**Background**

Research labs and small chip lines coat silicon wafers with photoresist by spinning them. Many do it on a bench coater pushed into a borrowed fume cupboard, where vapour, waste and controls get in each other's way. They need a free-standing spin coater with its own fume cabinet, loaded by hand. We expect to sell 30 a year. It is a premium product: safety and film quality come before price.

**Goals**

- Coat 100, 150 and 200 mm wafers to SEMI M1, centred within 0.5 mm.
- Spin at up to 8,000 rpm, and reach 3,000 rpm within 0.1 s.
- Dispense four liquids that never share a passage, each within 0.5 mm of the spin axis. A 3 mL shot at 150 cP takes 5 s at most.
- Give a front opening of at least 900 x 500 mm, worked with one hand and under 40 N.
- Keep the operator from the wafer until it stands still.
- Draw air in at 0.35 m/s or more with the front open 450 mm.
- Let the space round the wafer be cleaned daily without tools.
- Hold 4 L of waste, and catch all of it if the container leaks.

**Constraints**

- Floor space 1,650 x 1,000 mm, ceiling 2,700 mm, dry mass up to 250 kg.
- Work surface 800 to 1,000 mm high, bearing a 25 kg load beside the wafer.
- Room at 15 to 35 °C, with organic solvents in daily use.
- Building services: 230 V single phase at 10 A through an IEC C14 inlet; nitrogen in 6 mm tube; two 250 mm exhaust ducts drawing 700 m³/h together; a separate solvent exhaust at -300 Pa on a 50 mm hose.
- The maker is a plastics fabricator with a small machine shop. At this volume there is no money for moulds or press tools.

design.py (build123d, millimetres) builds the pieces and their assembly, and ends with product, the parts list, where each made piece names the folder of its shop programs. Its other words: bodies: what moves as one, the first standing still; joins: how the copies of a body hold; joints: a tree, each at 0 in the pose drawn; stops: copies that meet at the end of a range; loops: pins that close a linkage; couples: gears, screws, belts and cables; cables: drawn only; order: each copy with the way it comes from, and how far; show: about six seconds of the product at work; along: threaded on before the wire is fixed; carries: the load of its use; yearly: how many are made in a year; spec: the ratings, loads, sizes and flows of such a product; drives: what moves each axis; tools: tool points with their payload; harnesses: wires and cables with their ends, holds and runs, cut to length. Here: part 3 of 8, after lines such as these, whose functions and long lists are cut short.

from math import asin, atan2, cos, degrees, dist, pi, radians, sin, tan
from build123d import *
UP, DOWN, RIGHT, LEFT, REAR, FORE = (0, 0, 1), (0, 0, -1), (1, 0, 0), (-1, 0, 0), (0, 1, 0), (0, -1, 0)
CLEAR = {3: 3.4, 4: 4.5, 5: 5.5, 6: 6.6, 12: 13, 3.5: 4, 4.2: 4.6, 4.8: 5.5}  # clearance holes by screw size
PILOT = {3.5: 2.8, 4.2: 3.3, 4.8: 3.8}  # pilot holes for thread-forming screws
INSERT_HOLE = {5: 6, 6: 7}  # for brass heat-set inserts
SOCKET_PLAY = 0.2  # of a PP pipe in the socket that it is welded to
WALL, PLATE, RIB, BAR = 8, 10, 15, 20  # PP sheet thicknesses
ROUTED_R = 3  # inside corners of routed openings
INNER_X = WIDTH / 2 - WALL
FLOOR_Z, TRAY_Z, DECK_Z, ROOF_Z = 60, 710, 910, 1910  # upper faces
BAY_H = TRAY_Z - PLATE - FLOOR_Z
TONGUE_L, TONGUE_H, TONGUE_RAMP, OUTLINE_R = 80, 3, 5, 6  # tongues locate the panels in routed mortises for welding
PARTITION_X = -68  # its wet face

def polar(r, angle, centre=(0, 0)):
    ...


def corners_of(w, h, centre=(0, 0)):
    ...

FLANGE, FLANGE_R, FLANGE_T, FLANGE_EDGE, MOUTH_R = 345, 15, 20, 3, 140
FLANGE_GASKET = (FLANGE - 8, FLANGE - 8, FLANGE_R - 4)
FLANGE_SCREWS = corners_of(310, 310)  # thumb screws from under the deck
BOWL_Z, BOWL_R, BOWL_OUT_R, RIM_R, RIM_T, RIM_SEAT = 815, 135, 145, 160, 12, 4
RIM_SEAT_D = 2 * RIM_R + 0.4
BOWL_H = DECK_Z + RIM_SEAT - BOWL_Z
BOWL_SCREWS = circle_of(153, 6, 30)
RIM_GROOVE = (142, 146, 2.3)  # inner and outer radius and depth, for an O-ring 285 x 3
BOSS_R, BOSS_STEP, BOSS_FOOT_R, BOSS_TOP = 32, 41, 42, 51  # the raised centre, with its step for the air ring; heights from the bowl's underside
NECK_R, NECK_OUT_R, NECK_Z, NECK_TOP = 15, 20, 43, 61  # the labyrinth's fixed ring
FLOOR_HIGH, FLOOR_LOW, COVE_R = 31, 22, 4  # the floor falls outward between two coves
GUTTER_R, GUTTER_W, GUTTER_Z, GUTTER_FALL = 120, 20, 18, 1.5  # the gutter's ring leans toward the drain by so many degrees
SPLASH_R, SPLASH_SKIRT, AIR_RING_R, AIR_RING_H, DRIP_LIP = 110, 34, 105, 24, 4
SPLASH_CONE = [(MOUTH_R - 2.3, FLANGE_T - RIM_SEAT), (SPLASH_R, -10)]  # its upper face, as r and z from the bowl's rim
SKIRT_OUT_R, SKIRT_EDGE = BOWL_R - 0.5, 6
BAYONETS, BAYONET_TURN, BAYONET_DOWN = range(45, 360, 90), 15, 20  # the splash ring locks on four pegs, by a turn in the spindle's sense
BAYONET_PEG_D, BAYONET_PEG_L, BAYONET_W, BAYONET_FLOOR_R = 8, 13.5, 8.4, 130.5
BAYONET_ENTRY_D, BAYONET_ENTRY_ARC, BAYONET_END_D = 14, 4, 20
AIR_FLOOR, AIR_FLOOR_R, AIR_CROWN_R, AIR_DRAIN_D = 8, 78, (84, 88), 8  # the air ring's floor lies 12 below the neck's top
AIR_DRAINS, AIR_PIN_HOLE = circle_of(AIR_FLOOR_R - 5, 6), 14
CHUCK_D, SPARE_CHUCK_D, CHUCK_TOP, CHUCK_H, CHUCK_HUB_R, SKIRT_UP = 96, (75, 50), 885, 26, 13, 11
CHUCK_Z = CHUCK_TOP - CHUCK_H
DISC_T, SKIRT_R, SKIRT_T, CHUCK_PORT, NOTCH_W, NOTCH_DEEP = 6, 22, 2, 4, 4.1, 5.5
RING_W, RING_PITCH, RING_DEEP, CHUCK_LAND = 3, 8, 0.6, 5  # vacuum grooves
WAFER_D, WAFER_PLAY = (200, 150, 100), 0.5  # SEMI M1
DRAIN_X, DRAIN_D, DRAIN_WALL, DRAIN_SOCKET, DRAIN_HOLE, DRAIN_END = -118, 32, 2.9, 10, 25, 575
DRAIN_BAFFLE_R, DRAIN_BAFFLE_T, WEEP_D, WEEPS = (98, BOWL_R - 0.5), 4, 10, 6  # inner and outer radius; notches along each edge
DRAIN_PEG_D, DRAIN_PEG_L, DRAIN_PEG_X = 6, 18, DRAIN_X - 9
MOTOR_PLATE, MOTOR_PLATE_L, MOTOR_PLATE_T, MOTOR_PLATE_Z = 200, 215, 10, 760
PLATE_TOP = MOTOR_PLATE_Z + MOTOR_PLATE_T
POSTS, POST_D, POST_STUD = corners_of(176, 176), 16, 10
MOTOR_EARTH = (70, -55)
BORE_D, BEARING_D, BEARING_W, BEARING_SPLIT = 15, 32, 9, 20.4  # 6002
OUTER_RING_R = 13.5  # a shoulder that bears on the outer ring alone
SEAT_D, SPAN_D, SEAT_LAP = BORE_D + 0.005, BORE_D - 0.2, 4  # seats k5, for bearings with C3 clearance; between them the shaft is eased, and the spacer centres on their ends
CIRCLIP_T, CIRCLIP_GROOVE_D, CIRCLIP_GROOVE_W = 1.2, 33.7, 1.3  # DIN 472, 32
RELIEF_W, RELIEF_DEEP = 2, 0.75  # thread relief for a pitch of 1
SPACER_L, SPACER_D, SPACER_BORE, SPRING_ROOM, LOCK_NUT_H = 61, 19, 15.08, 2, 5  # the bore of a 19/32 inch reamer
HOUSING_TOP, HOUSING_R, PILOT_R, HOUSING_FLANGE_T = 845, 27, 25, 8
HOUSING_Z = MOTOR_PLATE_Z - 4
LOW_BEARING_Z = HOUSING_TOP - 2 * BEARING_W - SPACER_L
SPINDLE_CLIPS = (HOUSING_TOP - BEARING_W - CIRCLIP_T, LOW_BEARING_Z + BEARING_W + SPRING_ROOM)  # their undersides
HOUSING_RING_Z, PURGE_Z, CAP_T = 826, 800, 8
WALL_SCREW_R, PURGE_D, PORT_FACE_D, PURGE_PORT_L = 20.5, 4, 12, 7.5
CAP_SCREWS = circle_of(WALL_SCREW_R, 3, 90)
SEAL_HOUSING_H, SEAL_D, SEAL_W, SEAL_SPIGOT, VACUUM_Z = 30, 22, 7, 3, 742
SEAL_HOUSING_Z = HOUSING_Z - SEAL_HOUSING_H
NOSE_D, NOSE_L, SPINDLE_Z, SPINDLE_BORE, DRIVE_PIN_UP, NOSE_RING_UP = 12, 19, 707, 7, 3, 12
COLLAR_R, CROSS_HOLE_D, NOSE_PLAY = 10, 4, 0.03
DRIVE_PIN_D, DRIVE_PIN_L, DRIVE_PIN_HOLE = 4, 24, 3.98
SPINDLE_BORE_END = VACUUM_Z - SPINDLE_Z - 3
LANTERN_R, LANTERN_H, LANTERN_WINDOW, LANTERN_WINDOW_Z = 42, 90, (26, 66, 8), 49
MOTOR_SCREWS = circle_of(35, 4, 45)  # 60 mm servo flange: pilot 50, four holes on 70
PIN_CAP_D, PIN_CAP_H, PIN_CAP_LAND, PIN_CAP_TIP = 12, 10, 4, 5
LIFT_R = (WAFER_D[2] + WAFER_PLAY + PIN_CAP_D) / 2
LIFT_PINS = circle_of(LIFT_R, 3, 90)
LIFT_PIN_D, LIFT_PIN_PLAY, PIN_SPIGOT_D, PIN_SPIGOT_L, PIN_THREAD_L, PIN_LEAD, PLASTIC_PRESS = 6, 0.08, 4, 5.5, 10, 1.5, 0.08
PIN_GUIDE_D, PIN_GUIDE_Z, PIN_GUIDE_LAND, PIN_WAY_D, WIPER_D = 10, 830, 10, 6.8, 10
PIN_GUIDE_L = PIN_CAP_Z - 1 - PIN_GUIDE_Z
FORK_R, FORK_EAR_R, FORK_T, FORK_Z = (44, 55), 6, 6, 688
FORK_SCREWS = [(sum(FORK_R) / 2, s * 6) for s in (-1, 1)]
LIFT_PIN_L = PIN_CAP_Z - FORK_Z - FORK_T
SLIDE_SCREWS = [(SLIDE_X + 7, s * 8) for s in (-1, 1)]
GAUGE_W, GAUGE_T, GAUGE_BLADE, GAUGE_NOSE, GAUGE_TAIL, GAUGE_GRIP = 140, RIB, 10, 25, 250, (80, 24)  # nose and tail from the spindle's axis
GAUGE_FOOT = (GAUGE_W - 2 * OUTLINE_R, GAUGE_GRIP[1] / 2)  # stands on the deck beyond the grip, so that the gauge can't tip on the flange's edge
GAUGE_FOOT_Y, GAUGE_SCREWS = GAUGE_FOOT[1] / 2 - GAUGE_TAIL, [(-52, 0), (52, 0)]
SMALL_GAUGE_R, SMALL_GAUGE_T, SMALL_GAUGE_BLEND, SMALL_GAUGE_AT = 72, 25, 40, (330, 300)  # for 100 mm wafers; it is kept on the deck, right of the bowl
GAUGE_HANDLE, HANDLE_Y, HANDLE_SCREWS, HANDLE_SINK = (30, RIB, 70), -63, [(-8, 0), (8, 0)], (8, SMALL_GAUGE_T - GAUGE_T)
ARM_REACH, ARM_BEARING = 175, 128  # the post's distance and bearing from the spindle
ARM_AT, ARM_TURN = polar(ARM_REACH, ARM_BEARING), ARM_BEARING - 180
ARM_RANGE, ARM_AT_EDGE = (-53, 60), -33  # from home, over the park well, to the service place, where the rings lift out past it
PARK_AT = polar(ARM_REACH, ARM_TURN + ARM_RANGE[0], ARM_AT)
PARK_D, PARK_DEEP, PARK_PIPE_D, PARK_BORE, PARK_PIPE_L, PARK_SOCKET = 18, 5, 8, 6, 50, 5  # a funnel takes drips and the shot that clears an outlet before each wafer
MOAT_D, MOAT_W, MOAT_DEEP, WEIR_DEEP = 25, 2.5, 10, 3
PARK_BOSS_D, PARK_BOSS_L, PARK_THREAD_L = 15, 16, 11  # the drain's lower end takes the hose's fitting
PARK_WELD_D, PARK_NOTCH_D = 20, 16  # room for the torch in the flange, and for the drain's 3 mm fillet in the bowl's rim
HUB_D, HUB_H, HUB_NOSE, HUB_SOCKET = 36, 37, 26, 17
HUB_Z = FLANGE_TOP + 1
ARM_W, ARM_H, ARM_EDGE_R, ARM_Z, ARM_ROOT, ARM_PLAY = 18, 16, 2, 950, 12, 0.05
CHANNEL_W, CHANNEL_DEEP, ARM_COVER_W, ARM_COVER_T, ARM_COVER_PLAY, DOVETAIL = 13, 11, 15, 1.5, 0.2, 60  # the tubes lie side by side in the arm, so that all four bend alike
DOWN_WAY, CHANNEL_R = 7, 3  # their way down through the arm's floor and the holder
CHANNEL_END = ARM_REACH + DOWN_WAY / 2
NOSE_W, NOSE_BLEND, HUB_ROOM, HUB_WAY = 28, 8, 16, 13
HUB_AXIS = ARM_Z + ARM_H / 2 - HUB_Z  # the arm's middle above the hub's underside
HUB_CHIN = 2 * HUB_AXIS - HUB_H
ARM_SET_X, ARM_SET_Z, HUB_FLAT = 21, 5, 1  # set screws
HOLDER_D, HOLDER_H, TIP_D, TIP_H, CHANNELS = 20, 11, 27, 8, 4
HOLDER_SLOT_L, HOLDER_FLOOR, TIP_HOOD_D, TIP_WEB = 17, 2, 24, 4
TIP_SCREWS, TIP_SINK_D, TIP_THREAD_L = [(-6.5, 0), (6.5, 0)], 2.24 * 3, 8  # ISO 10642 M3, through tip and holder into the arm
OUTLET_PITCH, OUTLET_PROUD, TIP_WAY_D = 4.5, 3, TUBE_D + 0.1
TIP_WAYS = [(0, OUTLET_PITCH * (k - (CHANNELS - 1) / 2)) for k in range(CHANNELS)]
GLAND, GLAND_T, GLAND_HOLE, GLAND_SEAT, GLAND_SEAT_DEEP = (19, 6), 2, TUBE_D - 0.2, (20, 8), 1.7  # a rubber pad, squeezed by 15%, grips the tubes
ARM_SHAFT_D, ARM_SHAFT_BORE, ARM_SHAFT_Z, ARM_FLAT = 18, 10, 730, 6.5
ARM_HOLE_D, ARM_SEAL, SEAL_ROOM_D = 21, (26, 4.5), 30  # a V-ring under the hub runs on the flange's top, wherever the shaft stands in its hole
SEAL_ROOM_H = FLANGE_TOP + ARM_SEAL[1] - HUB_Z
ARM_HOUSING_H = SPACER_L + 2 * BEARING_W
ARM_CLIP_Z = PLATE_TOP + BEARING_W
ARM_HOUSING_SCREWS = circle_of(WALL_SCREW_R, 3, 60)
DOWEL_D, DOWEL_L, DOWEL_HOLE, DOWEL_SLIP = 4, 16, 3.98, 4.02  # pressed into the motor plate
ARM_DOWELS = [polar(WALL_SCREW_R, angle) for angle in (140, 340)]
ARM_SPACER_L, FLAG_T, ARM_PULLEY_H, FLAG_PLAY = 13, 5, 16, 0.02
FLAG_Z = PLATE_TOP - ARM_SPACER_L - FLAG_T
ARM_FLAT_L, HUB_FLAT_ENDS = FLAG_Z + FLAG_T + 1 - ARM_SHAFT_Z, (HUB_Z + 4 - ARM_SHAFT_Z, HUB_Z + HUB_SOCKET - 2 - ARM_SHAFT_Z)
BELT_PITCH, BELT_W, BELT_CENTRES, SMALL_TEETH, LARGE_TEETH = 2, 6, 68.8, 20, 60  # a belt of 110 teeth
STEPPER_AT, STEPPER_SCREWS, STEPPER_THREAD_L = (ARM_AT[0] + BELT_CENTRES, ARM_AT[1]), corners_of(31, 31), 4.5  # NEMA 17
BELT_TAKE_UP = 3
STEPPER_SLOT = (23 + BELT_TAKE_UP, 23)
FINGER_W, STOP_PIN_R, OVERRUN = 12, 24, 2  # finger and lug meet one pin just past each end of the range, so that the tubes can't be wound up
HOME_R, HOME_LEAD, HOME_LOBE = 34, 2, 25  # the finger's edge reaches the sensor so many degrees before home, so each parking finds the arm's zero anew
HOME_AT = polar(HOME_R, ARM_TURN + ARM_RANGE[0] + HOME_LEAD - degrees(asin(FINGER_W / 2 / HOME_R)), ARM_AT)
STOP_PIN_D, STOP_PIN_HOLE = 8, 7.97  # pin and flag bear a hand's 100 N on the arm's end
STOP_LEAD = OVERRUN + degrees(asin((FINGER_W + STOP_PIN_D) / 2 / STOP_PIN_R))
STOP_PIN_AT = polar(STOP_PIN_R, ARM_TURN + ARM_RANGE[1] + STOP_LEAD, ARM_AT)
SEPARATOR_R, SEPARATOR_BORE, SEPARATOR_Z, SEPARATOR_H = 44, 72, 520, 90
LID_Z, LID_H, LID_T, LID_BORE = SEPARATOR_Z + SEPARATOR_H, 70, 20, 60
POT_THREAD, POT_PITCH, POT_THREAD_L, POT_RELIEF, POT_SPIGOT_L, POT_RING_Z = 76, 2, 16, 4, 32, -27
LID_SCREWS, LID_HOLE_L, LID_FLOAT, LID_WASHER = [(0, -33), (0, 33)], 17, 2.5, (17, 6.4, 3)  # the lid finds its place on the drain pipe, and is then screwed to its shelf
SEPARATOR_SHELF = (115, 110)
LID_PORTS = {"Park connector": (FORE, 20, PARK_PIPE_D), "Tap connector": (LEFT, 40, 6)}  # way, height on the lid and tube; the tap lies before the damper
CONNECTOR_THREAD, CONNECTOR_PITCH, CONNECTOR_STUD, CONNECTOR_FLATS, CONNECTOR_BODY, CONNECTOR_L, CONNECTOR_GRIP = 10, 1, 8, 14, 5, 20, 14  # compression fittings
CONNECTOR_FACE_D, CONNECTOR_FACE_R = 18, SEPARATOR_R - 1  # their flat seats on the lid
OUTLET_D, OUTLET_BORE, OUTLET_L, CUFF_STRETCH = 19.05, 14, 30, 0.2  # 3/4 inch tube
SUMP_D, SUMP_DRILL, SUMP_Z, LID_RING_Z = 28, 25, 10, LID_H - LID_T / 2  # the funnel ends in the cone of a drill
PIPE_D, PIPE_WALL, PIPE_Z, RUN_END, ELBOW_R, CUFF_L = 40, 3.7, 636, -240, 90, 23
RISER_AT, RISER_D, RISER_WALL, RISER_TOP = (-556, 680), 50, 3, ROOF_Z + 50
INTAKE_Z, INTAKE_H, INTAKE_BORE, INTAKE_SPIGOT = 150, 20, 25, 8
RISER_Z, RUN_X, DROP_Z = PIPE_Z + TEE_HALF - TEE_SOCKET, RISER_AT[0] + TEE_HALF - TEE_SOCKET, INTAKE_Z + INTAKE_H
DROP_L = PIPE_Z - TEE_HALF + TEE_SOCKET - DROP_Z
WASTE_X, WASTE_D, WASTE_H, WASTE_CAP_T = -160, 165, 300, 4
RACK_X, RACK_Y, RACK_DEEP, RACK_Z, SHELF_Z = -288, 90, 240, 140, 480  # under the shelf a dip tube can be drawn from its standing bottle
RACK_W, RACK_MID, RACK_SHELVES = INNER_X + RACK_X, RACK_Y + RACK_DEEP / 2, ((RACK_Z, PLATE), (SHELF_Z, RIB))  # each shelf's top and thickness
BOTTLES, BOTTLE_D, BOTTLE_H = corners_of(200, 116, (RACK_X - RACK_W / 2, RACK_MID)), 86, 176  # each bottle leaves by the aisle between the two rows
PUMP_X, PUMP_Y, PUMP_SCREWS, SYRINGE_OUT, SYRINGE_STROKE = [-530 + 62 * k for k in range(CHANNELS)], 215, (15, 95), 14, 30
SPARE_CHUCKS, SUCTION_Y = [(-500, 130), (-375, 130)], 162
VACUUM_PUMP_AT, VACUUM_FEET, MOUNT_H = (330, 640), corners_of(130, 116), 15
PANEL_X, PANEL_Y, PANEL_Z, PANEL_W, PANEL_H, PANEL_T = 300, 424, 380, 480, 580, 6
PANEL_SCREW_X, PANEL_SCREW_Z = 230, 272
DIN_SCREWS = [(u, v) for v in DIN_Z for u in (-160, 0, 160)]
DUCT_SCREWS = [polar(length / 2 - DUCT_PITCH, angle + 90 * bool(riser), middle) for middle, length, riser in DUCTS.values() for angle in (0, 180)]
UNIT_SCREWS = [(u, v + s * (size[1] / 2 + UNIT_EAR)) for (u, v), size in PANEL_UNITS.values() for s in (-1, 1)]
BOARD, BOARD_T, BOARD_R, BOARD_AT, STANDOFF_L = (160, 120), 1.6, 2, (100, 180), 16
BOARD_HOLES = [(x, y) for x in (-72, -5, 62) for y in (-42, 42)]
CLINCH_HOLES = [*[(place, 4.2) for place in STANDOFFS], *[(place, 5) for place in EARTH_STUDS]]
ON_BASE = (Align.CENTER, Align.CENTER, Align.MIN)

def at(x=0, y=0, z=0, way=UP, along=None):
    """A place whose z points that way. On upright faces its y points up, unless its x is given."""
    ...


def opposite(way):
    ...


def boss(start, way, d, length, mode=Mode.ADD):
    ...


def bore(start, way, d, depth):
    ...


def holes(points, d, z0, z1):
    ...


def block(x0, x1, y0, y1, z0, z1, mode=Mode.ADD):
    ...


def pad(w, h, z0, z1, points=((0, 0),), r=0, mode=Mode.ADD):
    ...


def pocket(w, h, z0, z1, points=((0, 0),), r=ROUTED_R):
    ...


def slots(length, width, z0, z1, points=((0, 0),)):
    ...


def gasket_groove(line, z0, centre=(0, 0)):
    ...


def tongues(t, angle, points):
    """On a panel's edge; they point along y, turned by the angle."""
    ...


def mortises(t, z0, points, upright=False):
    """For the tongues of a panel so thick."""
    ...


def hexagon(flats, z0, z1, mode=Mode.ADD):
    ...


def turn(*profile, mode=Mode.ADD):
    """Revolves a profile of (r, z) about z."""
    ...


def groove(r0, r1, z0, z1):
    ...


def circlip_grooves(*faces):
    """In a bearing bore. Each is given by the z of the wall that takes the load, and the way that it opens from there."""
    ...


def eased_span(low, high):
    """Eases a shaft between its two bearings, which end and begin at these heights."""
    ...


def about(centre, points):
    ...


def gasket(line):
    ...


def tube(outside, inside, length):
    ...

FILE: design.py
# ================================================================ bowl
def make_spin_flange():
    with BuildPart() as p:
        pad(FLANGE, FLANGE, 0, FLANGE_T, r=FLANGE_R)
        fillet(p.edges().group_by(Axis.Z)[-1], FLANGE_EDGE)
        holes([(0, 0)], 2 * MOUTH_R, 0, FLANGE_T)
        holes([(0, 0)], RIM_SEAT_D, 0, RIM_SEAT)  # centres the bowl
        holes(BOWL_SCREWS, INSERT_HOLE[5], RIM_SEAT, RIM_SEAT + 12)
        holes(FLANGE_SCREWS, INSERT_HOLE[6], 0, 13)
        gasket_groove(FLANGE_GASKET, 0)
        holes([ARM_AT], ARM_HOLE_D, 0, FLANGE_T)
        holes([PARK_AT], MOAT_D, FLANGE_T - MOAT_DEEP, FLANGE_T)  # the park well with its weir and funnel
        boss((*PARK_AT, FLANGE_T - MOAT_DEEP), UP, MOAT_D - 2 * MOAT_W, MOAT_DEEP - WEIR_DEEP)
        holes([PARK_AT], PARK_D, FLANGE_T - PARK_DEEP, FLANGE_T)
        with Locations(at(*PARK_AT, FLANGE_T - PARK_DEEP, DOWN)):
            Cone(PARK_D / 2, 0, PARK_D / 2 / tan(radians(59)), align=ON_BASE, mode=Mode.SUBTRACT)
        holes([PARK_AT], PARK_BORE, 0, FLANGE_T)
        holes([PARK_AT], PARK_PIPE_D + SOCKET_PLAY, 0, RIM_SEAT + PARK_SOCKET)
        holes([PARK_AT], PARK_WELD_D, 0, RIM_SEAT)
    return p.part


def make_park_drain():
    """z = 0 is the end that is welded into the flange."""
    shoulder, floor = PARK_PIPE_L - PARK_BOSS_L, PARK_PIPE_L - PARK_THREAD_L
    tap_drill = CONNECTOR_THREAD - CONNECTOR_PITCH
    with BuildPart() as p:
        turn(
            (PARK_BORE / 2, 0), (PARK_PIPE_D / 2, 0), (PARK_PIPE_D / 2, shoulder), (PARK_BOSS_D / 2, shoulder), (PARK_BOSS_D / 2, PARK_PIPE_L),
            (CONNECTOR_THREAD / 2, PARK_PIPE_L), (CONNECTOR_THREAD / 2, floor),  # M10 x 1
            (tap_drill / 2, floor), (PARK_BORE / 2, floor - (tap_drill - PARK_BORE) / 2 / tan(radians(59))),
        )
    return p.part


def make_flange_gasket():
    return gasket(FLANGE_GASKET)


def make_bowl():
    """The floor falls from the raised centre to a gutter, and the gutter to the drain; the spindle's housing stands inside the centre."""
    seat, (ring_in, ring_out, ring_deep) = HOUSING_R + 0.05, RIM_GROOVE
    with BuildPart() as p:
        with BuildSketch(Plane.XZ) as section:
            Polygon(
                (seat + 1, 0), (BOWL_OUT_R, 0), (BOWL_OUT_R, BOWL_H - RIM_T), (RIM_R, BOWL_H - RIM_T), (RIM_R, BOWL_H), (BOWL_R, BOWL_H), (BOWL_R, FLOOR_LOW),
                (GUTTER_R, FLOOR_LOW), (BOSS_FOOT_R, FLOOR_HIGH), (BOSS_FOOT_R, BOSS_STEP), (BOSS_R, BOSS_STEP), (BOSS_R, BOSS_TOP), (NECK_OUT_R, BOSS_TOP),
                (NECK_OUT_R, NECK_TOP), (NECK_R, NECK_TOP), (NECK_R, NECK_Z), (seat, NECK_Z), (seat, 3), align=None,
            )
            fillet(section.vertices().filter_by_position(Axis.Y, FLOOR_LOW, FLOOR_HIGH).sort_by(Axis.X)[::2], COVE_R)
        revolve(axis=Axis.Z)
        with Locations((0, 0, GUTTER_Z + GUTTER_W / 2)):
            Torus(GUTTER_R, GUTTER_W / 2, rotation=(0, -GUTTER_FALL, 0), mode=Mode.SUBTRACT)
        groove(ring_in, ring_out, BOWL_H - ring_deep, BOWL_H)
        holes(BOWL_SCREWS, CLEAR[5], BOWL_H - RIM_T, BOWL_H)
        holes(POSTS, INSERT_HOLE[6], 0, 12)
        holes([(DRAIN_X, 0)], DRAIN_HOLE, 0, FLOOR_HIGH)
        holes([(DRAIN_X, 0)], DRAIN_D + SOCKET_PLAY, 0, DRAIN_SOCKET)
        holes([PARK_AT], PARK_NOTCH_D, BOWL_H - RIM_T, BOWL_H)
        holes(LIFT_PINS, PIN_WAY_D, 0, FLOOR_HIGH)
        holes(LIFT_PINS, PIN_GUIDE_D, PIN_GUIDE_Z - BOWL_Z, FLOOR_HIGH + 1)
        for angle in BAYONETS:
            bore((*polar(BOWL_OUT_R, angle), BOWL_H - BAYONET_DOWN), (*polar(-1, angle), 0), BAYONET_PEG_D + SOCKET_PLAY, BAYONET_PEG_L)
    return p.part


def make_bayonet_peg():
    with BuildPart() as p:
        boss((0, 0, 0), UP, BAYONET_PEG_D, BAYONET_PEG_L)
    return p.part


def make_splash_ring():
    """Drops into the flange's mouth and locks with a turn; thrown liquid meets its sloping underside. z = 0 is its seat on the bowl."""
    top, outer, roof = FLANGE_T - RIM_SEAT, MOUTH_R - 0.3, BAYONET_W / 2 - BAYONET_DOWN
    entry, track = (BAYONET_ENTRY_D, BAYONET_TURN - BAYONET_ENTRY_ARC / 2, BAYONET_ENTRY_ARC, SPLASH_SKIRT), (BAYONET_END_D, 0, BAYONET_TURN, BAYONET_W)
    with BuildPart() as p:
        turn((outer, 0), (outer, top), *SPLASH_CONE, (SPLASH_R, -13), (SKIRT_OUT_R - SKIRT_EDGE, -SPLASH_SKIRT), (SKIRT_OUT_R, -SPLASH_SKIRT), (SKIRT_OUT_R, 0))
        for wide, start, arc, high in (entry, track):
            with BuildSketch(Plane.XY.offset(roof)):
                for angle in BAYONETS:
                    SlotArc(Edge.make_circle(BAYONET_FLOOR_R + wide / 2, start_angle=angle + start, end_angle=angle + start + arc), wide)
            extrude(amount=-high, dir=UP, mode=Mode.SUBTRACT)
    return p.part


def make_air_ring():
    """Crowned close under the wafer, so that mist stays off its back. Inside the crown it drains to the bowl's floor, and leaves the fingers room under the chuck."""
    with BuildPart() as p:
        turn(
            (BOSS_R + 0.2, 0), (AIR_RING_R - 6, 0), (AIR_RING_R - 3, -DRIP_LIP), (AIR_RING_R, -DRIP_LIP), (AIR_RING_R, 5),
            (AIR_CROWN_R[1], AIR_RING_H), (AIR_CROWN_R[0], AIR_RING_H), (AIR_FLOOR_R, AIR_FLOOR), (BOSS_R + 0.2, AIR_FLOOR),
        )
        holes(AIR_DRAINS, AIR_DRAIN_D, 0, AIR_FLOOR)
        holes(LIFT_PINS, AIR_PIN_HOLE, 0, AIR_FLOOR)
    return p.part


def make_drain_baffle():
    """Roofs the drain's half of the gutter, so that the exhaust draws evenly all round the wafer; liquid passes the notches."""
    inner, outer = DRAIN_BAFFLE_R
    with BuildPart() as p:
        with BuildSketch():
            Circle(outer)
            Circle(inner, mode=Mode.SUBTRACT)
            split(bisect_by=Plane.YZ, keep=Keep.BOTTOM)
            for r in DRAIN_BAFFLE_R:
                with PolarLocations(r, WEEPS, 90 + 90 / WEEPS, 180):
                    Circle(WEEP_D / 2, mode=Mode.SUBTRACT)
        extrude(amount=DRAIN_BAFFLE_T)
        holes([(DRAIN_PEG_X, 0)], DRAIN_PEG_D + SOCKET_PLAY, 0, DRAIN_BAFFLE_T)
    return p.part


def make_drain_peg():
    """Hangs from the baffle into the drain, and keeps it from turning."""
    with BuildPart() as p:
        boss((0, 0, 0), UP, DRAIN_PEG_D, DRAIN_PEG_L)
    return p.part


def vacuum_rings(d):
    return range(int(d / 2) - CHUCK_LAND, RING_PITCH - 1, -RING_PITCH)


def chuck(d):
    """Pushes onto the spindle's nose; its notch takes the drive pin, its skirt laps the bowl's neck."""
    r, disc, rings, skirt = d / 2, CHUCK_H - DISC_T, vacuum_rings(d), SKIRT_R + SKIRT_T
    mouth = NOSE_D / 2 + 0.6  # the bore is relieved past the notch, whose edges would cut the O-ring
    with BuildPart() as p:
        turn(
            (mouth, 0), (CHUCK_HUB_R, 0), (CHUCK_HUB_R, disc), (SKIRT_R, disc), (SKIRT_R, SKIRT_UP), (skirt, SKIRT_UP), (skirt, disc), (r, disc), (r, CHUCK_H),
            (CHUCK_PORT / 2, CHUCK_H), (CHUCK_PORT / 2, NOSE_L + 1), (NOSE_D / 2, NOSE_L + 1), (NOSE_D / 2, NOTCH_DEEP + 2.5), (mouth, NOTCH_DEEP + 0.5),
        )
        for ring in rings:
            groove(ring - RING_W / 2, ring + RING_W / 2, CHUCK_H - RING_DEEP, CHUCK_H)
        with BuildSketch(Plane.XY.offset(CHUCK_H)):
            for angle in (0, 90):
                SlotCenterToCenter(2 * rings[0] - 1, RING_W, rotation=angle)
        extrude(amount=-RING_DEEP, mode=Mode.SUBTRACT)
        pocket(2 * CHUCK_HUB_R + 2, NOTCH_W, 0, NOTCH_DEEP, r=0)
    return p.part


def make_chuck_200():
    return chuck(CHUCK_D)


def make_chuck_150():
    return chuck(SPARE_CHUCK_D[0])


def make_chuck_100():
    return chuck(SPARE_CHUCK_D[1])


def make_drain_pipe():
    with BuildPart() as p:
        add(tube(DRAIN_D, DRAIN_D - 2 * DRAIN_WALL, BOWL_Z + DRAIN_SOCKET - DRAIN_END))
        chamfer(p.edges().group_by(Axis.Z)[0].sort_by(SortBy.RADIUS)[-1], 1.5)  # lead-in for the O-ring
    return p.part


# ================================================================ spindle
def make_spindle():
    """Hollow from the nose down to the cross hole between the two lip seals. A tommy bar in that hole holds it against the lock nut."""
    low, collar, seat = (z - SPINDLE_Z for z in (LOW_BEARING_Z, HOUSING_TOP, CHUCK_Z))
    r, nose, thread, top = NOSE_D / 2, (NOSE_D - NOSE_PLAY) / 2, low - LOCK_NUT_H - 1, seat + NOSE_L
    with BuildPart() as p:
        turn(
            (0, 0), (r - 0.6, 0), (r, 1.5), (r, thread), (BORE_D / 2 - 0.7, thread), (BORE_D / 2, thread + 0.7), (BORE_D / 2, low), (SEAT_D / 2, low),  # M15 x 1
            (SEAT_D / 2, collar), (COLLAR_R, collar), (COLLAR_R, seat), (nose, seat), (nose, top - 1), (nose - 0.5, top), (0, top),
        )
        groove(BORE_D / 2 - RELIEF_DEEP, COLLAR_R, low - RELIEF_W / 2, low + RELIEF_W / 2)
        eased_span(low + BEARING_W, collar - BEARING_W)
        groove(BORE_D / 2 - 0.3, COLLAR_R, collar - RELIEF_W, collar)  # run-out for the grinding wheel
        groove(r - 1.2, r, seat + NOSE_RING_UP - 1, seat + NOSE_RING_UP + 1)  # O-ring 9 x 1.5
        holes([(0, 0)], SPINDLE_BORE, SPINDLE_BORE_END, top)
        bore((0, -r, VACUUM_Z - SPINDLE_Z), REAR, CROSS_HOLE_D, NOSE_D)
        bore((-r, 0, seat + DRIVE_PIN_UP), RIGHT, DRIVE_PIN_HOLE, NOSE_D)
    return p.part


def make_spindle_housing():
    """One bore holds both bearings in line. The upper circlip locates the upper bearing, the lower one backs the preload spring."""
    flange, top, ring, purge = (z - HOUSING_Z for z in (PLATE_TOP, HOUSING_TOP, HOUSING_RING_Z, PURGE_Z))
    seat, pilot = BEARING_D / 2, PILOT_R - 0.02
    with BuildPart() as p:
        turn(
            (seat + 0.5, 0), (pilot - 0.5, 0), (pilot, 0.5), (pilot, flange), (LANTERN_R, flange), (LANTERN_R, flange + HOUSING_FLANGE_T),
            (HOUSING_R, flange + HOUSING_FLANGE_T), (HOUSING_R, top - 1.5), (HOUSING_R - 0.5, top), (seat + 0.5, top), (seat, top - 0.5), (seat, 0.5),
        )
        circlip_grooves((SPINDLE_CLIPS[0] - HOUSING_Z, 1), (SPINDLE_CLIPS[1] + CIRCLIP_T - HOUSING_Z, -1))
        groove(HOUSING_R - 1.9, HOUSING_R, ring - 1.6, ring + 1.6)  # O-ring 50 x 2.5
        holes(MOTOR_SCREWS, CLEAR[5], flange, flange + HOUSING_FLANGE_T)
        holes(CAP_SCREWS, 3, top - 10, top)  # M3
        holes(CAP_SCREWS, 3, 0, 8)  # M3
        holes([(0, -WALL_SCREW_R)], PURGE_D, purge - 4, top)  # purge gas rises in the wall
        bore((0, -HOUSING_R, purge), REAR, PORT_FACE_D, 1)
        bore((0, 1 - HOUSING_R, purge), REAR, 5, PURGE_PORT_L)  # M5 port
    return p.part


def make_bearing_cap():
    """Keeps the upper bearing on its circlip; its close bore is the first gap of the labyrinth."""
    with BuildPart() as p:
        turn((OUTER_RING_R, 0), (HOUSING_R - 0.5, 0), (HOUSING_R - 0.5, CAP_T - 1), (HOUSING_R - 1.5, CAP_T), (COLLAR_R + 0.3, CAP_T), (COLLAR_R + 0.3, 1), (OUTER_RING_R, 1))
        holes(CAP_SCREWS + [(0, -WALL_SCREW_R)], CLEAR[3], 0, CAP_T)
    return p.part


def make_bearing_spacer():
    return tube(SPACER_D, SPACER_BORE, SPACER_L)

def make_seal_housing():
    r, top, seal, spigot = PILOT_R - 1, SEAL_HOUSING_H + SEAL_SPIGOT, SEAL_D / 2, BEARING_D / 2 - 0.02
    with BuildPart() as p:
        turn(
            (seal + 0.4, 0), (r, 0), (r, SEAL_HOUSING_H), (spigot, SEAL_HOUSING_H), (spigot, top), (seal + 0.4, top), (seal, top - 1),
            (seal, top - SEAL_W), (8, top - SEAL_W), (8, SEAL_W), (seal, SEAL_W), (seal, 1),
        )
        holes(CAP_SCREWS, CLEAR[3], 0, SEAL_HOUSING_H)
        bore((0, -r, VACUUM_Z - SEAL_HOUSING_Z), REAR, PORT_FACE_D, 1)
        bore((0, -r, VACUUM_Z - SEAL_HOUSING_Z), REAR, 5, r)  # M5 port
    return p.part


def make_lantern():
    """One bore centres both the spindle's housing and the motor; the windows give a key to the coupling."""
    with BuildPart() as p:
        add(tube(2 * LANTERN_R, 2 * PILOT_R, LANTERN_H))
        chamfer(p.edges().filter_by(GeomType.CIRCLE), 0.5)
        with BuildSketch(Plane.XZ):
            with Locations((0, LANTERN_WINDOW_Z)):
                RectangleRounded(*LANTERN_WINDOW)
        extrude(amount=LANTERN_R, both=True, mode=Mode.SUBTRACT)
        holes(MOTOR_SCREWS, 5, 0, 16)  # M5
        holes(MOTOR_SCREWS, 5, LANTERN_H - 16, LANTERN_H)
    return p.part


def make_motor_plate():
    with BuildPart() as p:
        with BuildSketch() as outline:
            with Locations((-MOTOR_PLATE / 2, 0)):
                Rectangle(MOTOR_PLATE_L, MOTOR_PLATE, align=(Align.MIN, Align.CENTER))
            with Locations((ARM_AT[0] - PILOT_R, ARM_AT[1] + PILOT_R)):  # the lobe under the arm's drive and sensor
                Rectangle(BELT_CENTRES + 2 * PILOT_R, 100, align=(Align.MIN, Align.MAX))
            with Locations((-MOTOR_PLATE / 2, ARM_AT[1] - PILOT_R - HOME_LOBE)):
                Rectangle(100, 100, align=(Align.MAX, Align.MAX), mode=Mode.SUBTRACT)
            fillet(outline.vertices().filter_by_position(Axis.X, -MOTOR_PLATE / 2 - 1, MOTOR_PLATE), 7)
            fillet(outline.vertices().group_by(Axis.X)[0], PILOT_R - 1)
        extrude(amount=MOTOR_PLATE_T)
        holes([(0, 0)], 2 * PILOT_R, 0, MOTOR_PLATE_T)
        holes(MOTOR_SCREWS, CLEAR[5], 0, MOTOR_PLATE_T)
        holes(POSTS, CLEAR[6], 0, MOTOR_PLATE_T)
        holes([ARM_AT], 2 * OUTER_RING_R, 0, MOTOR_PLATE_T)
        holes(about(ARM_AT, ARM_HOUSING_SCREWS), CLEAR[4], 0, MOTOR_PLATE_T)
        holes(about(ARM_AT, ARM_DOWELS), DOWEL_HOLE, 0, MOTOR_PLATE_T)
        holes([STOP_PIN_AT], STOP_PIN_HOLE, 0, MOTOR_PLATE_T)
        slots(*STEPPER_SLOT, 0, MOTOR_PLATE_T, [STEPPER_AT])  # the stepper slides to tension the belt
        slots(CLEAR[3] + BELT_TAKE_UP, CLEAR[3], 0, MOTOR_PLATE_T, about(STEPPER_AT, STEPPER_SCREWS))
        holes([HOME_AT], 8, 0, MOTOR_PLATE_T)  # M8 x 1
        holes([MOTOR_EARTH], 4, 0, MOTOR_PLATE_T)  # M4
        holes(LIFT_PINS, WIPER_D, 0, MOTOR_PLATE_T)
        holes(SLIDE_SCREWS, CLEAR[4], 0, MOTOR_PLATE_T)
    return p.part


def make_plate_post():
    length = BOWL_Z - PLATE_TOP
    with BuildPart() as p:
        hexagon(POST_D, 0, length)
        turn((0, length), (3, length), (3, length + POST_STUD - 0.7), (2.3, length + POST_STUD), (0, length + POST_STUD))  # M6
        groove(3 - RELIEF_DEEP, 3, length, length + RELIEF_W)
        holes([(0, 0)], 6, 0, 14)  # M6
    return p.part


# ================================================================ wafer lift and centring
def make_lift_fork():
    """Reaches round the lantern to the three pins; it is open in front, where the vacuum hose leaves."""
    (inner, outer), front = FORK_R, LIFT_PINS[1][1]
    with BuildPart() as p:
        with BuildSketch() as outline:
            Circle(outer)
            Circle(inner, mode=Mode.SUBTRACT)
            Polygon((0, 0), *[(2 * x, 2 * y) for x, y in LIFT_PINS[1:]], align=None, mode=Mode.SUBTRACT)
            with PolarLocations((inner + FORK_EAR_R + 1 + LIFT_R) / 2, len(LIFT_PINS), 90):
                SlotCenterToCenter(LIFT_R - inner - FORK_EAR_R - 1, 2 * FORK_EAR_R)
            fillet([v for v in outline.vertices() if abs(dist((v.X, v.Y), (0, 0)) - outer) < 0.01 and v.Y > front], 1.5)
        extrude(amount=FORK_T)
        holes(LIFT_PINS + FORK_SCREWS, CLEAR[3], 0, FORK_T)
    return p.part


def make_lift_pin():
    r, spigot, top = (LIFT_PIN_D - LIFT_PIN_PLAY) / 2, (PIN_SPIGOT_D + PLASTIC_PRESS) / 2, LIFT_PIN_L + PIN_SPIGOT_L
    with BuildPart() as p:
        turn((0, 0), (r - 0.5, 0), (r, PIN_LEAD), (r, LIFT_PIN_L), (spigot, LIFT_PIN_L), (spigot, top - 1), (spigot - 0.4, top), (0, top))
        holes([(0, 0)], 3, 0, PIN_THREAD_L)  # M3
    return p.part


def make_pin_cap():
    """Its tip carries the wafer, its land places the gauges, and its rim roofs the pin's guide."""
    r = PIN_CAP_D / 2
    with BuildPart() as p:
        turn((0, 0), (r, 0), (r, PIN_CAP_LAND), (PIN_CAP_TIP / 2, PIN_CAP_H), (0, PIN_CAP_H))
        holes([(0, 0)], PIN_SPIGOT_D, 0, PIN_SPIGOT_L + 1)
    return p.part


def make_pin_guide():
    """Stands in the bowl's floor and up through the air ring, above all liquid; only its top bears on the pin."""
    r, land = (PIN_GUIDE_D + PLASTIC_PRESS) / 2, PIN_GUIDE_L - PIN_GUIDE_LAND
    with BuildPart() as p:
        turn((PIN_WAY_D / 2, 0), (r - 0.5, 0), (r, PIN_LEAD), (r, PIN_GUIDE_L), (LIFT_PIN_D / 2, PIN_GUIDE_L), (LIFT_PIN_D / 2, land), (PIN_WAY_D / 2, land))
    return p.part


def centring_gauge(wafer):
    """Slides on flange and deck until its two vees meet the caps of the raised front pins; its step has then pushed the wafer onto the spindle's axis, which is the origin."""
    with BuildPart() as p:
        with BuildSketch() as outline:
            with Locations((0, -GAUGE_NOSE)):
                RectangleRounded(GAUGE_W, GAUGE_TAIL - GAUGE_NOSE, OUTLINE_R, align=(Align.CENTER, Align.MAX))
            with Locations(*[(x, y + PIN_CAP_D / 2**0.5) for x, y in LIFT_PINS[1:]]):
                RectangleRounded(2 * PIN_CAP_D, 2 * PIN_CAP_D, 4, rotation=45, mode=Mode.SUBTRACT)
            with Locations((0, GAUGE_GRIP[1] - GAUGE_TAIL)):
                SlotOverall(*GAUGE_GRIP, mode=Mode.SUBTRACT)
        extrude(outline.sketch, GAUGE_T)
        holes([(0, 0)], wafer, GAUGE_BLADE, GAUGE_T)
        holes(about((0, GAUGE_FOOT_Y), GAUGE_SCREWS), CLEAR[3.5], 0, GAUGE_T)
    return p.part


def make_centring_gauge():
    return centring_gauge(WAFER_D[0])


def make_centring_gauge_150():
    return centring_gauge(WAFER_D[1])


def make_centring_gauge_100():
    """Stands on the air ring's floor, with its two small vees against the caps of the lowered front pins. A wafer drawn into its large vee lies on the spindle's axis, which is the origin."""
    with BuildPart() as p:
        with BuildSketch() as outline:
            Circle(SMALL_GAUGE_R)
            with Locations((0, -GAUGE_NOSE)):
                Rectangle(2 * SMALL_GAUGE_R, 2 * SMALL_GAUGE_R, align=(Align.CENTER, Align.MAX), mode=Mode.INTERSECT)
            RectangleRounded(WAFER_D[2], WAFER_D[2], SMALL_GAUGE_BLEND, rotation=45, mode=Mode.SUBTRACT)
            with Locations(*[(x, y + PIN_CAP_D / 2**0.5) for x, y in LIFT_PINS[1:]]):
                RectangleRounded(2 * PIN_CAP_D, 2 * PIN_CAP_D, 4, rotation=45, mode=Mode.SUBTRACT)
        extrude(outline.sketch, SMALL_GAUGE_T)
        holes(about((0, HANDLE_Y), HANDLE_SCREWS), HANDLE_SINK[0], 0, HANDLE_SINK[1])
        holes(about((0, HANDLE_Y), HANDLE_SCREWS), CLEAR[3.5], 0, SMALL_GAUGE_T)
    return p.part


def make_gauge_handle():
    """Reaches up out of the bowl; z = 0 stands on the gauge."""
    w, t, high = GAUGE_HANDLE
    with BuildPart() as p:
        pad(w, t, 0, high, r=ROUTED_R)
        holes(HANDLE_SCREWS, PILOT[3.5], 0, 20)
    return p.part


def make_gauge_foot():
    """As high as the flange; z = 0 is the gauge's underside."""
    with BuildPart() as p:
        pad(*GAUGE_FOOT, -FLANGE_T, 0, r=ROUTED_R)
        holes(GAUGE_SCREWS, PILOT[3.5], -FLANGE_T, 0)
    return p.part


# ================================================================ dispense arm; x points along the arm
def make_arm_housing():
    """The lower bearing lies between circlip and motor plate; the upper one takes its place from the shaft."""
    seat = BEARING_D / 2  # H7
    with BuildPart() as p:
        turn((seat + 0.5, 0), (PILOT_R, 0), (PILOT_R, ARM_HOUSING_H), (seat + 0.5, ARM_HOUSING_H), (seat, ARM_HOUSING_H - 0.5), (seat, 0.5))
        circlip_grooves((ARM_CLIP_Z + CIRCLIP_T - PLATE_TOP, -1))
        holes(ARM_HOUSING_SCREWS, 4, 0, 13)  # M4
        holes(ARM_DOWELS, DOWEL_SLIP, 0, 9)
    return p.part


def make_arm_shaft():
    """Hollow for the four resist tubes, with a flared mouth at each end."""
    nut, low, shoulder, top = (z - ARM_SHAFT_Z for z in (FLAG_Z - ARM_PULLEY_H, PLATE_TOP, PLATE_TOP + ARM_HOUSING_H, HUB_Z + HUB_SOCKET))
    r, hole, slip = ARM_SHAFT_D / 2 - 0.015, ARM_SHAFT_BORE / 2, BORE_D / 2
    with BuildPart() as p:
        turn(
            (hole, 1.5), (hole + 0.6, 0), (slip - 0.7, 0), (slip, 0.7), (slip, low - 2), (SEAT_D / 2, low - 1), (SEAT_D / 2, shoulder),  # M15 x 1 at the foot
            (r, shoulder), (r, top - 1.5), (r - 0.6, top), (hole + 1.5, top), (hole, top - 3),
        )
        groove(BORE_D / 2 - RELIEF_DEEP, r, nut, nut + RELIEF_W)
        eased_span(low + BEARING_W, shoulder - BEARING_W)
        block(-r, r, ARM_SHAFT_D / 2 - HUB_FLAT, r, *HUB_FLAT_ENDS, Mode.SUBTRACT)  # flat for the hub's set screw
        for s in (-1, 1):  # flats for flag and pulley
            block(-r, r, s * ARM_FLAT, s * r, 0, ARM_FLAT_L, Mode.SUBTRACT)
    return p.part


def make_arm_spacer():
    return tube(SPACER_D, SPACER_BORE, ARM_SPACER_L)


def make_home_flag():
    """Its finger lies under the sensor when the arm is parked; finger and lug are the arm's hard stops."""
    with BuildPart() as p:
        with BuildSketch():
            Circle(13)
            with Locations((HOME_R / 2, 0)):
                SlotCenterToCenter(HOME_R, FINGER_W)
            RectangleRounded(STOP_PIN_R + 2, FINGER_W, 1.5, rotation=ARM_RANGE[1] - ARM_RANGE[0] + 2 * STOP_LEAD, align=(Align.MIN, Align.CENTER))
        extrude(amount=FLAG_T)
        with BuildSketch() as eye:
            Circle(BORE_D / 2 + 0.15)
            Rectangle(2 * BORE_D, 2 * (ARM_FLAT + FLAG_PLAY), mode=Mode.INTERSECT)
            fillet(eye.vertices().filter_by(lambda v: abs(v.Y) > 1), 2)
        extrude(amount=FLAG_T, mode=Mode.SUBTRACT)
    return p.part


def make_arm_hub():
    with BuildPart() as p:
        boss((0, 0, 0), UP, HUB_D, HUB_CHIN)
        with BuildSketch(Plane.XY.offset(HUB_CHIN)) as head:
            Circle(HUB_D / 2)
            Rectangle(HUB_NOSE, NOSE_W, align=(Align.MIN, Align.CENTER))
            fillet(head.vertices().group_by(Axis.X)[-2], NOSE_BLEND)
        extrude(amount=HUB_H - HUB_CHIN)
        holes([(0, 0)], ARM_SHAFT_D, 0, HUB_SOCKET)
        holes([(0, 0)], HUB_ROOM, HUB_SOCKET, HUB_AXIS + 7)  # the tubes turn into the arm here
        holes([(0, 0)], SEAL_ROOM_D, 0, SEAL_ROOM_H)
        bore((0, 0, HUB_AXIS), RIGHT, HUB_WAY, ARM_ROOT)
        with BuildSketch(Plane.YZ.offset(ARM_ROOT)):
            with Locations((0, HUB_AXIS)):
                RectangleRounded(ARM_W + ARM_PLAY, ARM_H + ARM_PLAY, ARM_EDGE_R)
        extrude(amount=HUB_NOSE, mode=Mode.SUBTRACT)
        bore((0, 0, HUB_SOCKET / 2), REAR, 6, HUB_D)  # M6; both set screws are at the back
        bore((ARM_SET_X, 0, ARM_Z + ARM_SET_Z - HUB_Z), REAR, 4, HUB_D)  # M4
    return p.part


def make_arm():
    """The origin is under the hub's axis, level with the arm's underside."""
    with BuildPart() as p:
        block(ARM_ROOT, ARM_REACH + HOLDER_D / 2, -ARM_W / 2, ARM_W / 2, 0, ARM_H)
        fillet(p.edges().filter_by(Axis.X), ARM_EDGE_R)
        pocket(CHANNEL_END, CHANNEL_W, ARM_H - CHANNEL_DEEP, ARM_H, [(CHANNEL_END / 2, 0)], CHANNEL_R)  # the tubes' channel
        pocket(DOWN_WAY, CHANNEL_W, 0, ARM_H - CHANNEL_DEEP, [(ARM_REACH, 0)], CHANNEL_R)
        with BuildSketch(Plane.XY.offset(ARM_H - ARM_COVER_T)):  # the cover's dovetail
            with Locations((ARM_REACH / 2, 0)):
                SlotCenterToCenter(ARM_REACH, ARM_COVER_W)
        extrude(amount=ARM_COVER_T, taper=90 - DOVETAIL, mode=Mode.SUBTRACT)
        holes(about((ARM_REACH, 0), TIP_SCREWS), 3, 0, TIP_THREAD_L)  # M3
    return p.part


def make_arm_cover():
    """Slides into the arm's dovetail from the root; the hub shuts it in."""
    tail = ARM_ROOT + ARM_COVER_W / 2 + ARM_COVER_PLAY
    with BuildPart() as p:
        with BuildSketch():
            with Locations(((ARM_REACH + tail) / 2, 0)):
                SlotCenterToCenter(ARM_REACH - tail, ARM_COVER_W - ARM_COVER_PLAY)
        extrude(amount=ARM_COVER_T, taper=90 - DOVETAIL)
    return p.part


def make_nozzle_holder():
    """The tubes fan out in its slot; its floor presses on the gland."""
    with BuildPart() as p:
        boss((0, 0, 0), DOWN, HOLDER_D, HOLDER_H)
        chamfer(p.edges().group_by(Axis.Z)[-1], 0.5)
        with BuildSketch():
            SlotOverall(HOLDER_SLOT_L, DOWN_WAY, rotation=90)
        extrude(amount=HOLDER_FLOOR - HOLDER_H, mode=Mode.SUBTRACT)
        holes(TIP_WAYS, TIP_WAY_D, -HOLDER_H, 0)
        holes(TIP_SCREWS, CLEAR[3], -HOLDER_H, 0)
    return p.part


def make_nozzle_gland():
    with BuildPart() as p:
        with BuildSketch():
            SlotOverall(*GLAND, rotation=90)
        extrude(amount=GLAND_T)
        holes(TIP_WAYS, GLAND_HOLE, 0, GLAND_T)
    return p.part


def make_nozzle_tip():
    """Seats the gland. The tubes' ends stand free in its hood, which guards them and caps the park well."""
    with BuildPart() as p:
        boss((0, 0, 0), DOWN, TIP_D, TIP_H)
        chamfer(p.edges().group_by(Axis.Z)[-1], 2)
        holes([(0, 0)], TIP_HOOD_D, -TIP_H, -TIP_WEB)
        with BuildSketch():
            SlotOverall(*GLAND_SEAT, rotation=90)
        extrude(amount=-GLAND_SEAT_DEEP, mode=Mode.SUBTRACT)
        holes(TIP_WAYS, TIP_WAY_D, -TIP_WEB, 0)
        with Locations(*[at(x, y, -TIP_WEB, DOWN) for x, y in TIP_SCREWS]):
            CounterSinkHole(CLEAR[3] / 2, TIP_SINK_D / 2, counter_sink_angle=90)
    return p.part


# ================================================================ drain, bowl exhaust, racks
def make_separator():
    """The pot, which unscrews by hand for cleaning; liquid leaves through its floor."""
    r, inside, outlet, thread = SEPARATOR_R, SEPARATOR_BORE / 2, OUTLET_D / 2, POT_THREAD / 2
    relief = SEPARATOR_H - POT_THREAD_L - POT_RELIEF
    with BuildPart() as p:
        turn(
            (OUTLET_BORE / 2, -OUTLET_L), (outlet - 0.3, -OUTLET_L), (outlet, 0.3 - OUTLET_L), (outlet, 0), (r, 0), (r, SEPARATOR_H),  # the square end of a 3/4 inch tube
            (thread, SEPARATOR_H), (thread, relief), (inside + 0.8, relief), (inside, relief - 2),  # M76 x 2, and the O-ring's lead-in
            (inside, SUMP_Z + 20), (SUMP_D / 2, SUMP_Z), (SUMP_DRILL / 2, SUMP_Z), (OUTLET_BORE / 2, SUMP_Z - (SUMP_DRILL - OUTLET_BORE) / 2 / tan(radians(59))),
        )
        groove(inside, thread + 0.5, relief, relief + POT_RELIEF)
    return p.part


def make_separator_lid():
    """Slides up the drain pipe; vapour leaves through its side. z = 0 is the shoulder that the pot screws up to."""
    hole, thread, spigot, inside = DRAIN_D / 2 + 0.25, POT_THREAD / 2, SEPARATOR_BORE / 2 - 0.15, LID_BORE / 2
    with BuildPart() as p:
        turn(
            (inside, -POT_SPIGOT_L), (spigot, -POT_SPIGOT_L), (spigot, -POT_THREAD_L - 2), (thread, -POT_THREAD_L), (thread, 0),  # M76 x 2
            (SEPARATOR_R, 0), (SEPARATOR_R, LID_H), (hole + 2, LID_H), (hole, LID_H - 3), (hole, LID_H - LID_T), (inside, LID_H - LID_T),
        )
        groove(thread - POT_PITCH * RELIEF_DEEP, thread, -POT_RELIEF, 0)
        groove(SEPARATOR_BORE / 2 - 2.4, spigot, POT_RING_Z - 2, POT_RING_Z + 2)  # O-ring 67 x 3
        groove(hole, DRAIN_D / 2 + 2.4, LID_RING_Z - 2, LID_RING_Z + 2)  # O-ring 31 x 3
        bore((0, 0, PIPE_Z - LID_Z), REAR, PIPE_D + SOCKET_PLAY, SEPARATOR_R)
        holes(LID_SCREWS, 6, LID_H - LID_HOLE_L, LID_H)  # M6
        for way, z, _ in LID_PORTS.values():
            mouth = (SEPARATOR_R * way[0], SEPARATOR_R * way[1], z)
            bore(mouth, opposite(way), CONNECTOR_FACE_D, SEPARATOR_R - CONNECTOR_FACE_R)
            bore(mouth, opposite(way), CONNECTOR_THREAD, SEPARATOR_R)  # M10 x 1
    return p.part


def make_exhaust_run():
    return tube(PIPE_D, PIPE_D - 2 * PIPE_WALL, RUN_END - RUN_X)


def make_exhaust_riser():
    return tube(RISER_D, RISER_D - 2 * RISER_WALL, RISER_TOP - RISER_Z)  # DIN 8077 pipe, for a 50 hose


def make_exhaust_drop():
    return tube(RISER_D, RISER_D - 2 * RISER_WALL, DROP_L)


def make_bay_intake():
    """Ends the riser's drop: its bore meters the wet bay's air, and the vacuum pump blows in at its side."""
    r, spigot, way = RISER_D / 2, (RISER_D - SOCKET_PLAY) / 2 - RISER_WALL, INTAKE_BORE / 2
    with BuildPart() as p:
        turn((way, 0), (r, 0), (r, INTAKE_H), (spigot, INTAKE_H), (spigot, INTAKE_H + INTAKE_SPIGOT), (way, INTAKE_H + INTAKE_SPIGOT))
        bore((r, 0, INTAKE_H / 2), LEFT, PORT_FACE_D, 1)
        bore((r, 0, INTAKE_H / 2), LEFT, INSERT_HOLE[5], r)
    return p.part


def make_separator_shelf():
    """The separator hangs under it. The origin is on the drain pipe's axis."""
    (long, wide), wall = SEPARATOR_SHELF, PARTITION_X - DRAIN_X
    with BuildPart() as p:
        block(wall - long, wall, -wide / 2, wide / 2, 0, RIB)
        tongues(RIB, -90, [(wall, 0)])
        holes([(0, 0)], DRAIN_D + 3 * LID_FLOAT, 0, RIB)
        holes(LID_SCREWS, 6 + 2 * LID_FLOAT, 0, RIB)
    return p.part


def make_waste_nest():
    """Butts against the partition, and keeps the waste bottle within the level sensor's reach."""
    side = 2 * (PARTITION_X - WASTE_X)
    with BuildPart() as p:
        pad(side, side, 0, RIB, r=10)
        holes([(0, 0)], WASTE_D + 2, 0, RIB)
    return p.part


def make_rack_side():
    """The origin is the middle of its foot; it stands past the pump shelf as a kerb."""
    with BuildPart() as p:
        block(-RACK_DEEP / 2, RACK_DEEP / 2, 0, SHELF_Z + PLATE - FLOOR_Z, 0, PLATE)
        tongues(PLATE, 180, [(0, 0)])
        for top, t in RACK_SHELVES:
            mortises(t, 0, [(0, top - t / 2 - FLOOR_Z)])
    return p.part


def rack_shelf(t):
    """The origin is its front left corner."""
    with BuildPart() as p:
        block(0, RACK_W, 0, RACK_DEEP, 0, t)
        for angle, x in ((90, 0), (-90, RACK_W)):
            tongues(t, angle, [(x, RACK_DEEP / 2)])
    return p.part


def make_bottle_rack():
    with BuildPart() as p:
        add(rack_shelf(PLATE))
        holes([(x + INNER_X, y - RACK_Y) for x, y in BOTTLES], BOTTLE_D + 2, 0, PLATE)
    return p.part


def make_pump_shelf():
    """Carries the syringe pumps and the two chucks that aren't in use."""
    with BuildPart() as p:
        add(rack_shelf(RIB))
        holes([(x + INNER_X, PUMP_Y + v - RACK_Y) for x in PUMP_X for v in PUMP_SCREWS], CLEAR[4], 0, RIB)
        holes([(x + INNER_X, y - RACK_Y) for x, y in SPARE_CHUCKS], 2 * CHUCK_HUB_R + 1, 0, RIB)
        holes([(x + INNER_X, SUCTION_Y - RACK_Y) for x in PUMP_X], 10, 0, RIB)  # suction tubes
    return p.part


def make_pump_pad():
    with BuildPart() as p:
        pad(170, 150, 0, RIB, r=8)
        holes(VACUUM_FEET, 5, 0, RIB)  # M5
    return p.part


# ================================================================ electrical panel
def make_panel_upright():
    with BuildPart() as p:
        pad(30, BAY_H, 0, BAR)
        holes([(0, -PANEL_SCREW_Z), (0, PANEL_SCREW_Z)], PILOT[4.8], 0, BAR)
    return p.part


def make_mounting_plate():
    with BuildPart() as p:
        pad(PANEL_W, PANEL_H, 0, PANEL_T, r=5)
        holes(corners_of(2 * PANEL_SCREW_X, 2 * PANEL_SCREW_Z), CLEAR[4.8], 0, PANEL_T)
        holes(DIN_SCREWS + DUCT_SCREWS + UNIT_SCREWS, 4, 0, PANEL_T)  # M4
        for place, d in CLINCH_HOLES:
            holes([place], d, 0, PANEL_T)
    return p.part


def make_interface_board():
    with BuildPart() as p:
        pad(*BOARD, 0, BOARD_T, r=BOARD_R)
        holes(BOARD_HOLES, 3.2, 0, BOARD_T)
    return p.part


# ================================================================ standard parts
def cap_screw(d, length):
    head, key = {3: (5.5, 2.5), 4: (7, 3), 5: (8.5, 4), 6: (10, 5)}[d]
    with BuildPart() as p:
        turn((0, -length), (0.38 * d, -length), (d / 2, 0.12 * d - length), (d / 2, 0), (head / 2, 0), (head / 2, 0.9 * d), (0.45 * head, d), (0, d))
        hexagon(key, 0.45 * d, d, Mode.SUBTRACT)
    return p.part


def button_screw(d, length):
    head, key = {3: (5.7, 2), 4: (7.6, 2.5), 5: (9.5, 3), 6: (10.5, 4)}[d]
    with BuildPart() as p:
        turn((0, -length), (0.38 * d, -length), (d / 2, 0.12 * d - length), (d / 2, 0), (head / 2, 0), (head / 2, 0.08 * d), (0.45 * head, 0.22 * d), (0.24 * head, 0.55 * d), (0, 0.55 * d))
        hexagon(key, 0.22 * d, d, Mode.SUBTRACT)
    return p.part


def countersunk_screw(d, length):
    with BuildPart() as p:
        turn((0, -length), (0.38 * d, -length), (d / 2, 0.12 * d - length), (d / 2, -0.62 * d), (1.12 * d, 0), (0, 0))
        hexagon(2 * d / 3, -0.4 * d, 0, Mode.SUBTRACT)
    return p.part


def tapping_screw(d, length):
    with BuildPart() as p:
        turn((0, -length), (0.1 * d, -length), (d / 2, 0.8 * d - length), (d / 2, 0), (0.95 * d, 0), (0.95 * d, 0.48 * d), (0.63 * d, 0.83 * d), (0, 0.83 * d))
        pocket(d, 0.2 * d, 0.38 * d, d, r=0)
        pocket(0.2 * d, d, 0.38 * d, d, r=0)
    return p.part
